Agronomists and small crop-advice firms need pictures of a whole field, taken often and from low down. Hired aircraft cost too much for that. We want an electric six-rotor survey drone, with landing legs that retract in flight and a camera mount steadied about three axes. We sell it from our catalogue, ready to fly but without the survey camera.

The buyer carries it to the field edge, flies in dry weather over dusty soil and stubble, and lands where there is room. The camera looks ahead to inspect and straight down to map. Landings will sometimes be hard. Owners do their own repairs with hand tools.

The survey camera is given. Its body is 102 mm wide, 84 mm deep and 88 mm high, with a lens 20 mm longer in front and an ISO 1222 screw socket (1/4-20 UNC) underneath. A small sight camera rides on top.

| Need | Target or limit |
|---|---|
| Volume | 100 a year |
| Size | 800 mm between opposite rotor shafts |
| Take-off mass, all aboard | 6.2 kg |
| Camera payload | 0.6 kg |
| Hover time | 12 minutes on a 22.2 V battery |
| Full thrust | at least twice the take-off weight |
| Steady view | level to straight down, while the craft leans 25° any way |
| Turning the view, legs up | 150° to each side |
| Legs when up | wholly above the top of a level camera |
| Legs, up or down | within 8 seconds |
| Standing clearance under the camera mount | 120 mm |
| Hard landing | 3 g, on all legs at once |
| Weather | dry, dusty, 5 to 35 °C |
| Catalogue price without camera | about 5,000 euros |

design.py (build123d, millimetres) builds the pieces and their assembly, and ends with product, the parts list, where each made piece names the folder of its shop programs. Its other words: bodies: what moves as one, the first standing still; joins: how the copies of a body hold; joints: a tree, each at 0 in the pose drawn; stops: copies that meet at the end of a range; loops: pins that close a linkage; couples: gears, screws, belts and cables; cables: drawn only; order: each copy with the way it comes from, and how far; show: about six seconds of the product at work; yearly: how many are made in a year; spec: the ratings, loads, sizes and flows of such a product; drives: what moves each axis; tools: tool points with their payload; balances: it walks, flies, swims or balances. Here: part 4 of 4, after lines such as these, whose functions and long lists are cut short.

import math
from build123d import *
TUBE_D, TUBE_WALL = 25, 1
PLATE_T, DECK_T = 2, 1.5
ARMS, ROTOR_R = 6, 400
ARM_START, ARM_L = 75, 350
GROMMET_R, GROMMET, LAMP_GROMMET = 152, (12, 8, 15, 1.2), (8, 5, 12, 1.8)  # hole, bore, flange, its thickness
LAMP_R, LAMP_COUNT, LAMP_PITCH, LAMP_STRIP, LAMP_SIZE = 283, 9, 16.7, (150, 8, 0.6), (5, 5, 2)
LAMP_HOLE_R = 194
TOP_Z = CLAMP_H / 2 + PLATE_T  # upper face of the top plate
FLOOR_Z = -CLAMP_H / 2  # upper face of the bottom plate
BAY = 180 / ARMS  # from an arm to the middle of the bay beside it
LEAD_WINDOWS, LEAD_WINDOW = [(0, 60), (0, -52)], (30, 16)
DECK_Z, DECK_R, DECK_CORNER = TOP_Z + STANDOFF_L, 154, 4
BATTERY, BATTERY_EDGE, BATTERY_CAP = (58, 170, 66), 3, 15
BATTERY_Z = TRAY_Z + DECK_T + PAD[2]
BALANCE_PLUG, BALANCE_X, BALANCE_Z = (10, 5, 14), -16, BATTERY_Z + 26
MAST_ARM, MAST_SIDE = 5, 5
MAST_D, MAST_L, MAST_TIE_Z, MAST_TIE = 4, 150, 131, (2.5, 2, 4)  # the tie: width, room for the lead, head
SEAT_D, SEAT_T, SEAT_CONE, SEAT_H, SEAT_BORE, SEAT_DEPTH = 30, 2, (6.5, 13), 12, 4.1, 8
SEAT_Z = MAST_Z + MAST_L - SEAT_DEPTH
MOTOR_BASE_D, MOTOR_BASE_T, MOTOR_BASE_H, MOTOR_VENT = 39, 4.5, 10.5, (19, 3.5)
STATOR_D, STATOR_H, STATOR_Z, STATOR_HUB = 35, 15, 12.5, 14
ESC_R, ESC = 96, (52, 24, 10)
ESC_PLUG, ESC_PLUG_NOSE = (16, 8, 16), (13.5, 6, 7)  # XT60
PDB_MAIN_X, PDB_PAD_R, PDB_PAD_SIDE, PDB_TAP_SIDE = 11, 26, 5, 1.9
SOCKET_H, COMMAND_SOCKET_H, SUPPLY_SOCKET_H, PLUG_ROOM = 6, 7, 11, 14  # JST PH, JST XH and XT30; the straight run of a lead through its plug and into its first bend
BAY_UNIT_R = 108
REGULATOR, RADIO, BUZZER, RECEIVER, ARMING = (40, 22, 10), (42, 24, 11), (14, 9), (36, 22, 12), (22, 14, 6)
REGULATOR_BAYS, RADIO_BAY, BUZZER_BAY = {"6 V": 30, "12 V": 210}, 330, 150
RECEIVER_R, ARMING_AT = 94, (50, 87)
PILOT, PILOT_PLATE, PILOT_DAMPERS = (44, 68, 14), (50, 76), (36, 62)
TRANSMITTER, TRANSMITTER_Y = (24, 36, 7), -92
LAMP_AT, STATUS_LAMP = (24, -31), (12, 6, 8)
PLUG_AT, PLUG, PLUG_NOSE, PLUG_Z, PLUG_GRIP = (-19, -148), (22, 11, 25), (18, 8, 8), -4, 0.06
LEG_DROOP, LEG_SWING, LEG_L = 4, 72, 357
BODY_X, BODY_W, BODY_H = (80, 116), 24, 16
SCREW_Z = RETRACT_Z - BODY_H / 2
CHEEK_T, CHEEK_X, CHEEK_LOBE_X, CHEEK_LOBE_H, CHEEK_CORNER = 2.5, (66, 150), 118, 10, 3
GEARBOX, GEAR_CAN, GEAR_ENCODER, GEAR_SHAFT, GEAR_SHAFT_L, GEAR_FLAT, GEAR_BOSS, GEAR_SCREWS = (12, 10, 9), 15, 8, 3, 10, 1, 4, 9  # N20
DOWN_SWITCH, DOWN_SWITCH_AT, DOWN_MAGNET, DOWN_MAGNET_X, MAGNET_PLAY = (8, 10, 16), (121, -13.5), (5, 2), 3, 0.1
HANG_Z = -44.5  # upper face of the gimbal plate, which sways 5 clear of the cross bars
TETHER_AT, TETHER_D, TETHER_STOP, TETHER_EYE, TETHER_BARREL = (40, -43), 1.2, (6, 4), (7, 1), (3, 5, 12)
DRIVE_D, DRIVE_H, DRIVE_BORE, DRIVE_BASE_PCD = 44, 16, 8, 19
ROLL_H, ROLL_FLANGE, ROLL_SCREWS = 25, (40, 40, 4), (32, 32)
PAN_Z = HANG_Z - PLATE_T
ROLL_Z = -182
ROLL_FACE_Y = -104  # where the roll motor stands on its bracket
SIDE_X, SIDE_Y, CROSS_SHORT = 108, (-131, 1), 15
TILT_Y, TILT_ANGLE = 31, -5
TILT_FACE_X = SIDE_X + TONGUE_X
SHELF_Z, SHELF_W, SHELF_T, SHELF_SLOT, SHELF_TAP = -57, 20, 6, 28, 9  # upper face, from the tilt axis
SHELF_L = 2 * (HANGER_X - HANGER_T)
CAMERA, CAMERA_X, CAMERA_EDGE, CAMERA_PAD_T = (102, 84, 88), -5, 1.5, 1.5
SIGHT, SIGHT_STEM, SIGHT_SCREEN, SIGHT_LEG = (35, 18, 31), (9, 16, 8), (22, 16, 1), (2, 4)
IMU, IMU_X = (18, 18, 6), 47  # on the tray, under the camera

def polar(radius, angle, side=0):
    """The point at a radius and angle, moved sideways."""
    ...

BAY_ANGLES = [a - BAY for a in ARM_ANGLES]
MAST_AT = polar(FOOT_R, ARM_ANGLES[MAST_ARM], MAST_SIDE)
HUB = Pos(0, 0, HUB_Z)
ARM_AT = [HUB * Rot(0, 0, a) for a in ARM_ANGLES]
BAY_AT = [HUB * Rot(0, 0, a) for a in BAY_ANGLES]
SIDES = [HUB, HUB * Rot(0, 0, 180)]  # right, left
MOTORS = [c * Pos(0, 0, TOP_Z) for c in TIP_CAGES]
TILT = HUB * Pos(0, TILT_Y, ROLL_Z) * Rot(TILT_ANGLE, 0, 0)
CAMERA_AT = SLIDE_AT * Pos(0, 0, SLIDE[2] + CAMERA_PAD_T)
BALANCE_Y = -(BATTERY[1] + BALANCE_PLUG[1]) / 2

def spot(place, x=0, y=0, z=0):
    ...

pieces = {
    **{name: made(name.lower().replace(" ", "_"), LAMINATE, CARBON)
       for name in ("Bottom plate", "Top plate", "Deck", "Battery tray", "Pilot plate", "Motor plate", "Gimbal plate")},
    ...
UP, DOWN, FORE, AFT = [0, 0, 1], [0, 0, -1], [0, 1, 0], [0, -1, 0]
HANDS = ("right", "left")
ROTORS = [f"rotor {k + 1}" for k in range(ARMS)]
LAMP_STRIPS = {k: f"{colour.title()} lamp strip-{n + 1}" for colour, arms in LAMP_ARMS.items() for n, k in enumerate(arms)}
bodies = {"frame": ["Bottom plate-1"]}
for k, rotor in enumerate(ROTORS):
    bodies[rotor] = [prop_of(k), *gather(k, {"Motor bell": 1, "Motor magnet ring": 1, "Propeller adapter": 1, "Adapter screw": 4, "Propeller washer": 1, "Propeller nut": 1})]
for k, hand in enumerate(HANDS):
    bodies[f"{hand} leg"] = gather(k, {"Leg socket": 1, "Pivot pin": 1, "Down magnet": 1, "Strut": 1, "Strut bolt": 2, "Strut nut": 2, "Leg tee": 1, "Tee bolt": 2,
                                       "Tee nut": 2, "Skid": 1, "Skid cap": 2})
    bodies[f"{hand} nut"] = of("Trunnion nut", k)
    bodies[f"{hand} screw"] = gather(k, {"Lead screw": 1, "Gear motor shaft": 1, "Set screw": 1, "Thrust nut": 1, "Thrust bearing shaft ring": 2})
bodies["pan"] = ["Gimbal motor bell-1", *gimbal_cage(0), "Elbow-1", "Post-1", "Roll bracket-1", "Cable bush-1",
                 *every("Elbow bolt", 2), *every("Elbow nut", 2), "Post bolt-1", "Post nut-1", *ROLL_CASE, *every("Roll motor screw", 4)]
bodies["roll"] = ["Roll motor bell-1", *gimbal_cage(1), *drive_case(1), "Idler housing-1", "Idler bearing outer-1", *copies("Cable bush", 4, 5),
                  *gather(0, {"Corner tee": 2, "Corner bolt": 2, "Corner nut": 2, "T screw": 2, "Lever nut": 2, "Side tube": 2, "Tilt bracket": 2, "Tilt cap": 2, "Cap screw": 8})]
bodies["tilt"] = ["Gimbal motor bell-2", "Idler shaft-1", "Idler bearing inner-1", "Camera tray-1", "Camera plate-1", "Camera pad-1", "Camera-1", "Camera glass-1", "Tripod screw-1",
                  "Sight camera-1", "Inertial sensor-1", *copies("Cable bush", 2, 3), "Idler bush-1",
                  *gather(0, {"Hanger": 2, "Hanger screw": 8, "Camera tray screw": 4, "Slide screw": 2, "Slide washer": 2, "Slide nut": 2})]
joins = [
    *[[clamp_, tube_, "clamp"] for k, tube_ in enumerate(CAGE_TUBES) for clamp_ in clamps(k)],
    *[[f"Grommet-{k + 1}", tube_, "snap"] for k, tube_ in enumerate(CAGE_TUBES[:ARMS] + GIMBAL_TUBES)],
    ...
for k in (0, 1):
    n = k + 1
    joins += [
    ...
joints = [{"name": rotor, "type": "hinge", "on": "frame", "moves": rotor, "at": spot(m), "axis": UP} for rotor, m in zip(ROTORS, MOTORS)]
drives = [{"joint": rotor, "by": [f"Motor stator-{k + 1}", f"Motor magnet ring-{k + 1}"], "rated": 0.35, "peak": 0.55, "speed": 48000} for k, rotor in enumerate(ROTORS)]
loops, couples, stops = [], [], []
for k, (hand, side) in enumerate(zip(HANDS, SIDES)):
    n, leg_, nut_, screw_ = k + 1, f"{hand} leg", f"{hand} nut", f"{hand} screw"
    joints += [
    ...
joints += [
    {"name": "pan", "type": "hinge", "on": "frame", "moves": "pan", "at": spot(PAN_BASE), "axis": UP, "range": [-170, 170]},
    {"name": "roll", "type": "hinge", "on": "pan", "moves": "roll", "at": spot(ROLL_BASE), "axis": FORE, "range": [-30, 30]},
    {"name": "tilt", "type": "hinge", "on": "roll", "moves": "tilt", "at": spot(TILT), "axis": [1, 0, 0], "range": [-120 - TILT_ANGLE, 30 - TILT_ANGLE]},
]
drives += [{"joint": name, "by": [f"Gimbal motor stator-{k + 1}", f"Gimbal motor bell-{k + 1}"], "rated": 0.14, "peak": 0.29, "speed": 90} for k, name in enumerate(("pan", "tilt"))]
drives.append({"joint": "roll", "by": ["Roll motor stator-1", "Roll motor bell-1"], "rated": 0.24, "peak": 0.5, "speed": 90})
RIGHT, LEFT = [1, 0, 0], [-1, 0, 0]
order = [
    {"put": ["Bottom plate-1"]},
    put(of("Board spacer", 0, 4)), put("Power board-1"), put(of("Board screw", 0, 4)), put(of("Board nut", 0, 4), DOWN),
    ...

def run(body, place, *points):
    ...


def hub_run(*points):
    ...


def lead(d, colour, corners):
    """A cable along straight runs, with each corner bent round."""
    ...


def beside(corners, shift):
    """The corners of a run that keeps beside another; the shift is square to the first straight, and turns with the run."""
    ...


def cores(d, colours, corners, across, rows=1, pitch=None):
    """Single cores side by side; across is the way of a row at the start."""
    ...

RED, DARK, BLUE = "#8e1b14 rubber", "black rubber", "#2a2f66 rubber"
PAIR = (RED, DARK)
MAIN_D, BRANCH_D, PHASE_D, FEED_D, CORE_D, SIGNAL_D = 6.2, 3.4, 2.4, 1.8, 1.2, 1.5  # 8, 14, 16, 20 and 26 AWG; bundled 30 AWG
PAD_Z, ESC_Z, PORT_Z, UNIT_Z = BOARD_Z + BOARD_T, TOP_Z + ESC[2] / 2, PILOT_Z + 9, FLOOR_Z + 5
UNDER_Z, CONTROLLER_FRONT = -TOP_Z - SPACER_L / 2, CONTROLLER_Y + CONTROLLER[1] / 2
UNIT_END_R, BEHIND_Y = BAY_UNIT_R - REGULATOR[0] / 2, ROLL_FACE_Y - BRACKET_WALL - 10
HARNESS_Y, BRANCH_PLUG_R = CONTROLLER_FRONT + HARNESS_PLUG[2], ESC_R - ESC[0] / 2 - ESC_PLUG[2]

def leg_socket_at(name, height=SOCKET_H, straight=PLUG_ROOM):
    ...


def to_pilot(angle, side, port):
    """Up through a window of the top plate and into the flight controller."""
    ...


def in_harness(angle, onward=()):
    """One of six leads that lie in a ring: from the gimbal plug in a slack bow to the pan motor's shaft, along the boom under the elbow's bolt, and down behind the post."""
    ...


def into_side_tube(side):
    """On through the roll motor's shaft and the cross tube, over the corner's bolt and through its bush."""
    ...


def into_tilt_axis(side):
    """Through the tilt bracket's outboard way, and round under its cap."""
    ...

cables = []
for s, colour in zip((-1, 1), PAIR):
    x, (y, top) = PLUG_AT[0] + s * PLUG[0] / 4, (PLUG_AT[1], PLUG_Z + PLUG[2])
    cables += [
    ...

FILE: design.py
for k, (arm_, bay, angle) in enumerate(zip(ARM_AT, BAY_AT, BAY_ANGLES)):
    port, aside = PILOT[1] / 2 if angle % 180 == 90 else PILOT[0] / 2 / math.cos(math.radians(BAY)), ESC_PLUG[0] / 2 + 1.5
    cables.append(lead(SIGNAL_D, DARK, run("frame", bay, (ESC_R - ESC[0] / 2, aside, ESC_Z + 2), (ESC_R - 33, aside, ESC_Z + 2), (ESC_R - 48, 0, PORT_Z), (port, 0, PORT_Z))))
    for j, colour in ((-1, BLUE), (0, RED if k == MAST_ARM else DARK), (1, RED if k == MAST_ARM else BLUE)):
        y, window, tip = j * (PHASE_D + 0.1), TOP_Z + MOTOR_BASE_T + MOTOR_VENT[1] / 2, ARM_START + ARM_L + 10
        cables.append(lead(PHASE_D, colour,
                           run("frame", bay, (ESC_R + ESC[0] / 2, 6 * j, ESC_Z), (ESC_R + 40 - 4 * j, 6 * j, ESC_Z))
                           + run("frame", arm_, (GROMMET_R - 19 - 4 * j, -28, 35 + 2 * j), (GROMMET_R, y, 29 + 3 * j), (GROMMET_R, y, 0), (tip, y, 0), (tip, y, window),
                                 (ROTOR_R + STATOR_D / 2, y, window))))
    if k in LAMP_STRIPS:
        under = -TUBE_D / 2 - 1.7
        cables.append(lead(SIGNAL_D, DARK, run("frame", arm_, (PDB_PAD_R, 0, PAD_Z), (PDB_PAD_R, 0, -2), (LAMP_HOLE_R - 3.7, 0, -5.6), (LAMP_HOLE_R + 3.1, 0, -18.4), (LAMP_HOLE_R + 14, 0, under),
                                               (LAMP_R - LAMP_PITCH * (LAMP_COUNT - 1) / 2 - LAMP_SIZE[0] / 2, 0, under))))
for hand, side, s in zip(HANDS, SIDES, (1, -1)):
    motor_end = BODY_X[0] - CHEEK_T - GEARBOX[2] - GEAR_CAN - GEAR_ENCODER
    drop, motor_plug, switch_plug = motor_end - 7, leg_socket_at(f"{hand} motor"), leg_socket_at(f"{hand} switch", straight=7)
    switch_x, switch_z = DOWN_SWITCH_AT[0] - 2, SCREW_Z + DOWN_SWITCH_AT[1] - 2
    cables += [
        *cores(FEED_D, PAIR, run("frame", side, (PDB_PAD_R, 0, PAD_Z), (PDB_PAD_R, 0, -2), (50, 0, -2), (*polar(72, BAY, -5), -4), (*polar(UNIT_END_R, BAY, -5), UNIT_Z)), (0, s, 0), pitch=2 * PDB_TAP_SIDE),
        *cores(CORE_D, (RED, DARK, DARK, RED, BLUE, BLUE), hub_run(*motor_plug, (s * drop, 96, motor_plug[1][2]), (s * drop, 78, motor_plug[1][2]), (s * drop, 58, UNDER_Z), (s * drop, 0, UNDER_Z),
                                                                   (s * drop, 0, SCREW_Z), (s * motor_end, 0, SCREW_Z)), (s, 1, 0), rows=2),
        lead(SIGNAL_D, DARK, hub_run(*switch_plug, (s * 60, 80, switch_plug[1][2]), (s * switch_x, 48, UNDER_Z), (s * switch_x, 32, UNDER_Z), (s * switch_x, 32, switch_z),
                                     (s * switch_x, DOWN_SWITCH[2] - BODY_W / 2, switch_z))),
    ]
mast_x, mast_y = MAST_AT
(_, front_way), (_, rear_way), deck_top, battery_top = *LEAD_WINDOWS, DECK_Z + DECK_T, BATTERY_Z + BATTERY[2]
supply_plug, command_plug = leg_socket_at("supply", SUPPLY_SOCKET_H), leg_socket_at("command", COMMAND_SOCKET_H)
pan_way = hub_run((15, HARNESS_Y, UNDER_Z), (15, -8, UNDER_Z), (34, -8, UNDER_Z), (34, -8, PAN_Z - 1.3), (*polar(DRIVE_D / 2, -15), PAN_Z - 1.3))
roll_rim, tilt_rim = ROLL_FACE_Y + ROLL_FLANGE[2] / 2, TILT_FACE_X - 2
eye_z = HANG_Z + TETHER_BARREL[0] / 2
cables += [
    # Regulators to their loads
    *cores(FEED_D, PAIR, hub_run((*polar(UNIT_END_R, BAY, 5), UNIT_Z), (*polar(74, BAY, 5), UNIT_Z), (*polar(64, 50), 4), (7, front_way, 4), (7, front_way, -30), (7, 84, supply_plug[1][2]),
                                 *supply_plug[::-1]), (-1, 2, 0)),
    *cores(FEED_D, PAIR, hub_run((*polar(UNIT_END_R, 180 + BAY, 5), UNIT_Z), (*polar(74, 180 + BAY, 5), UNIT_Z), (-42, rear_way + 4, -8), (-9, rear_way + 4, -8), (-9, rear_way + 4, UNDER_Z - 5),
                                 (-20, CONTROLLER_FRONT + 8, UNDER_Z - 5), (-20, CONTROLLER_FRONT, UNDER_Z - 5)), (-1, 2, 0)),
    # The battery's balance lead, and its extension to the cell monitor; then the lead from the power module through the hub to the flight controller
    *cores(CORE_D, (RED, *[DARK] * 6), hub_run((-8, -60, battery_top), (-8, -66, battery_top + 7), (BALANCE_X, BALANCE_Y, battery_top + 3), (BALANCE_X, BALANCE_Y, BALANCE_Z + BALANCE_PLUG[2])), RIGHT),
    lead(FEED_D, RED, hub_run((BALANCE_X, BALANCE_Y, BALANCE_Z), (BALANCE_X, BALANCE_Y, BATTERY_Z + 14), (-32, -92, BATTERY_Z + 12), (-33, -112, DECK_Z + 8), (-34, -142, DECK_Z + 4),
                              (-34, PLUG_AT[1], 12), (-40, PLUG_AT[1], -2), (PLUG_AT[0] - PLUG[0] / 2, PLUG_AT[1], -18))),
    lead(FEED_D, DARK, hub_run((PLUG_AT[0], PLUG_AT[1] + PLUG[1] / 2 + 1, -10), (PLUG_AT[0], -114, -10), (18, -112, -7), *to_pilot(300, -4, (8, -PILOT[1] / 2)))),
    # Flight controller to antenna, arming switch, receiver, radio, buzzer, retract board and gimbal controller
    lead(FEED_D, DARK, hub_run((mast_x, mast_y + SEAT_D / 2 + 2, SEAT_Z + SEAT_H), (mast_x + 1, mast_y + 12, SEAT_Z + 2), (mast_x + 3.5, mast_y + 2, SEAT_Z - 13), (mast_x, mast_y + 3, MAST_TIE_Z + 4), (mast_x, mast_y + 3, MAST_TIE_Z - 4),
                               (mast_x - 3.5, mast_y + 1, SEAT_Z - 54), (mast_x + 2, mast_y + 5, deck_top + 4), (*polar(98, -BAY, -5), deck_top + 4), (*polar(78, -BAY, -5), PORT_Z + 3),
                               (PILOT[0] / 2, -22, PORT_Z + 3))),
    lead(SIGNAL_D, DARK, hub_run((ARMING_AT[0] - ARMING[0] / 2, ARMING_AT[1], deck_top + 3), (6, ARMING_AT[1], deck_top + 3), (6, 74, PORT_Z + 2), (6, PILOT[1] / 2, PORT_Z + 2))),
    lead(SIGNAL_D, DARK, hub_run((RECEIVER_R - RECEIVER[0] / 2, 4, ESC_Z + 2), (64, 4, ESC_Z + 2), (48, 4, PORT_Z), (PILOT[0] / 2, 4, PORT_Z))),
    lead(SIGNAL_D, DARK, hub_run((*polar(BAY_UNIT_R - RADIO[0] / 2, RADIO_BAY), UNIT_Z), (*polar(74, RADIO_BAY), UNIT_Z + 4), *to_pilot(0, -4, (PILOT[0] / 2, -4)))),
    lead(SIGNAL_D, DARK, hub_run((*polar(BAY_UNIT_R - BUZZER[0] / 2, BUZZER_BAY), UNIT_Z), (*polar(74, BUZZER_BAY), UNIT_Z + 4), *to_pilot(180, -4, (-PILOT[0] / 2, 4)))),
    *cores(CORE_D, (BLUE, RED, DARK), hub_run(*command_plug, (-7, 84, command_plug[1][2]), (-7, front_way, -28), (-7, front_way, 3), *to_pilot(120, 0, (-14, 42)), (-14, PILOT[1] / 2, PORT_Z)), RIGHT),
    *cores(CORE_D, (BLUE, BLUE, RED, RED, DARK, DARK), hub_run((-12, CONTROLLER_FRONT, UNDER_Z), (-10, rear_way - 3, UNDER_Z), (-10, rear_way - 3, 3),
                                                               *to_pilot(240, 0, (-14, -42)), (-14, -PILOT[1] / 2, PORT_Z)), RIGHT, rows=2),
    # Gimbal controller to video transmitter; gimbal plug to status lamp and to the pan motor's phases and encoder
    lead(FEED_D, DARK, hub_run((-4.5, CONTROLLER_FRONT, UNDER_Z - 6), (-4.5, rear_way - 5, UNDER_Z - 6), (-4.5, rear_way - 5, FLOOR_Z + 4), (-4.5, TRANSMITTER_Y + TRANSMITTER[1] / 2, FLOOR_Z + 4))),
    lead(SIGNAL_D, DARK, hub_run((LAMP_AT[0] - 2, HARNESS_Y, UNDER_Z), (LAMP_AT[0] - 2, -59, UNDER_Z), (LAMP_AT[0], -59, PAN_Z - 4), (LAMP_AT[0], LAMP_AT[1] - STATUS_LAMP[1] / 2, PAN_Z - 4))),
    *cores(CORE_D, (RED, DARK, BLUE), pan_way, RIGHT), lead(SIGNAL_D, DARK, beside(pan_way, (-2.8, 0, 0))),
    # Gimbal plug to the phases and encoder of the roll motor and of the tilt motor, to the inertial sensor and to the camera; camera to sight camera
    *[lead(FEED_D, DARK, in_harness(angle) + run("pan", HUB, (-ROLL_FLANGE[0] / 2 - 7, BEHIND_Y, ROLL_Z + z), (-ROLL_FLANGE[0] / 2 - 7, roll_rim, ROLL_Z + z), (-ROLL_FLANGE[0] / 2, roll_rim, ROLL_Z + z)))
      for angle, z in ((120, 2), (180, 7))],
    *[lead(FEED_D, DARK, in_harness(angle, into_side_tube(1)) + run("roll", HUB, (tilt_rim, SIDE_Y[1] - 8, ROLL_Z + z), (tilt_rim, TILT_Y - DRIVE_D / 2, ROLL_Z + z))) for angle, z in ((60, 0.95), (300, -0.95))],
    lead(FEED_D, DARK, in_harness(0, into_side_tube(1)) + into_tilt_axis(1) + run(
        "tilt", TILT, (SHELF_L / 2 - 9, 0, 0), (SHELF_L / 2 - 9, 0, -12), (SHELF_L / 2 - 2, 0, -26), (SHELF_L / 2 - 2, 0, SHELF_Z + 2), (IMU_X + IMU[0] / 2, 0, SHELF_Z + 2))),
    lead(FEED_D, DARK, in_harness(240, into_side_tube(-1)) + into_tilt_axis(-1) + run(
        "tilt", TILT, (10 - SHELF_L / 2, 0, 0), (10 - SHELF_L / 2, 28, 0), (-64, 28, 0), (-64, 6, 0), (CAMERA_X - CAMERA[0] / 2, 6, 0))),
    lead(SIGNAL_D, DARK, run("tilt", CAMERA_AT, (-12, SIGHT[1] / 2, CAMERA[2] + 12), (-12, 20, CAMERA[2] + 12), (-12, 20, CAMERA[2]))),
    # The aerials of radio and video transmitter, and the tether that catches the gimbal if a damper tears
    lead(1.2, DARK, hub_run((*polar(BAY_UNIT_R + RADIO[0] / 2, RADIO_BAY), UNIT_Z), (*polar(143, RADIO_BAY), UNIT_Z), (*polar(146, RADIO_BAY + 3), -27), (168, -14, -22))),
    lead(3, DARK, hub_run((8, TRANSMITTER_Y - TRANSMITTER[1] / 2, FLOOR_Z + 4), (12, -143, FLOOR_Z + 4), (15, -143, -56))),
    lead(TETHER_D, "steel", hub_run((*TETHER_AT, FLOOR_Z + TETHER_STOP[1]), (*TETHER_AT, UNDER_Z), (TETHER_AT[0] - 21, TETHER_AT[1], eye_z + 9), (TETHER_AT[0] - 21, TETHER_AT[1], eye_z),
                                    (TETHER_AT[0] - TETHER_BARREL[2], TETHER_AT[1], eye_z))),
]


def spinning(turns):
    return {rotor: (-1) ** k * 360 * turns for k, rotor in enumerate(ROTORS)}


product = {
    "name": "Survey hexacopter",
    "yearly": 100,
    "pieces": pieces, "bodies": bodies, "joins": joins, "joints": joints, "loops": loops, "couples": couples, "stops": stops, "drives": drives,
    "cables": cables, "order": order,
    "tools": [{"on": "Camera tray-1", "at": spot(CAMERA_AT, z=CAMERA[2] / 2), "payload_kg": 0.6}],
    "balances": True,
    "show": [
        {"move": {**spinning(4), "pan": 60, "tilt": -35}, "seconds": 1.3, "steady": True},
        {"move": {**spinning(8), "pan": -45, "roll": 18}, "seconds": 1.3, "steady": True},
        {"move": {**spinning(12), "pan": 0, "roll": 0, "tilt": -90 - TILT_ANGLE}, "seconds": 1.3, "steady": True},
        {"move": {**spinning(19), "tilt": 0, "right leg": LEG_SWING, "left leg": LEG_SWING}, "seconds": 2.3, "steady": True},
    ],
    "spec": {
        "grams": 6200,
        "volts": 22.2, "run_hours": 0.2,
        # A rotor's full thrust, and a landing at 3 g. Full thrust lasts seconds and puts 195 N and 50 MPa into the hub's outer clamp,
        # 0.45 of damp PA6-GF30's 110 MPa; hover puts in 22 MPa, of the 60 that it bears for good.
        "loads": [{"on": "Motor plate-1", "newtons": 25, "way": UP, "at": spot(MOTORS[0])}, {"joint": "right leg", "newton_metres": 8.6}],
    },
}
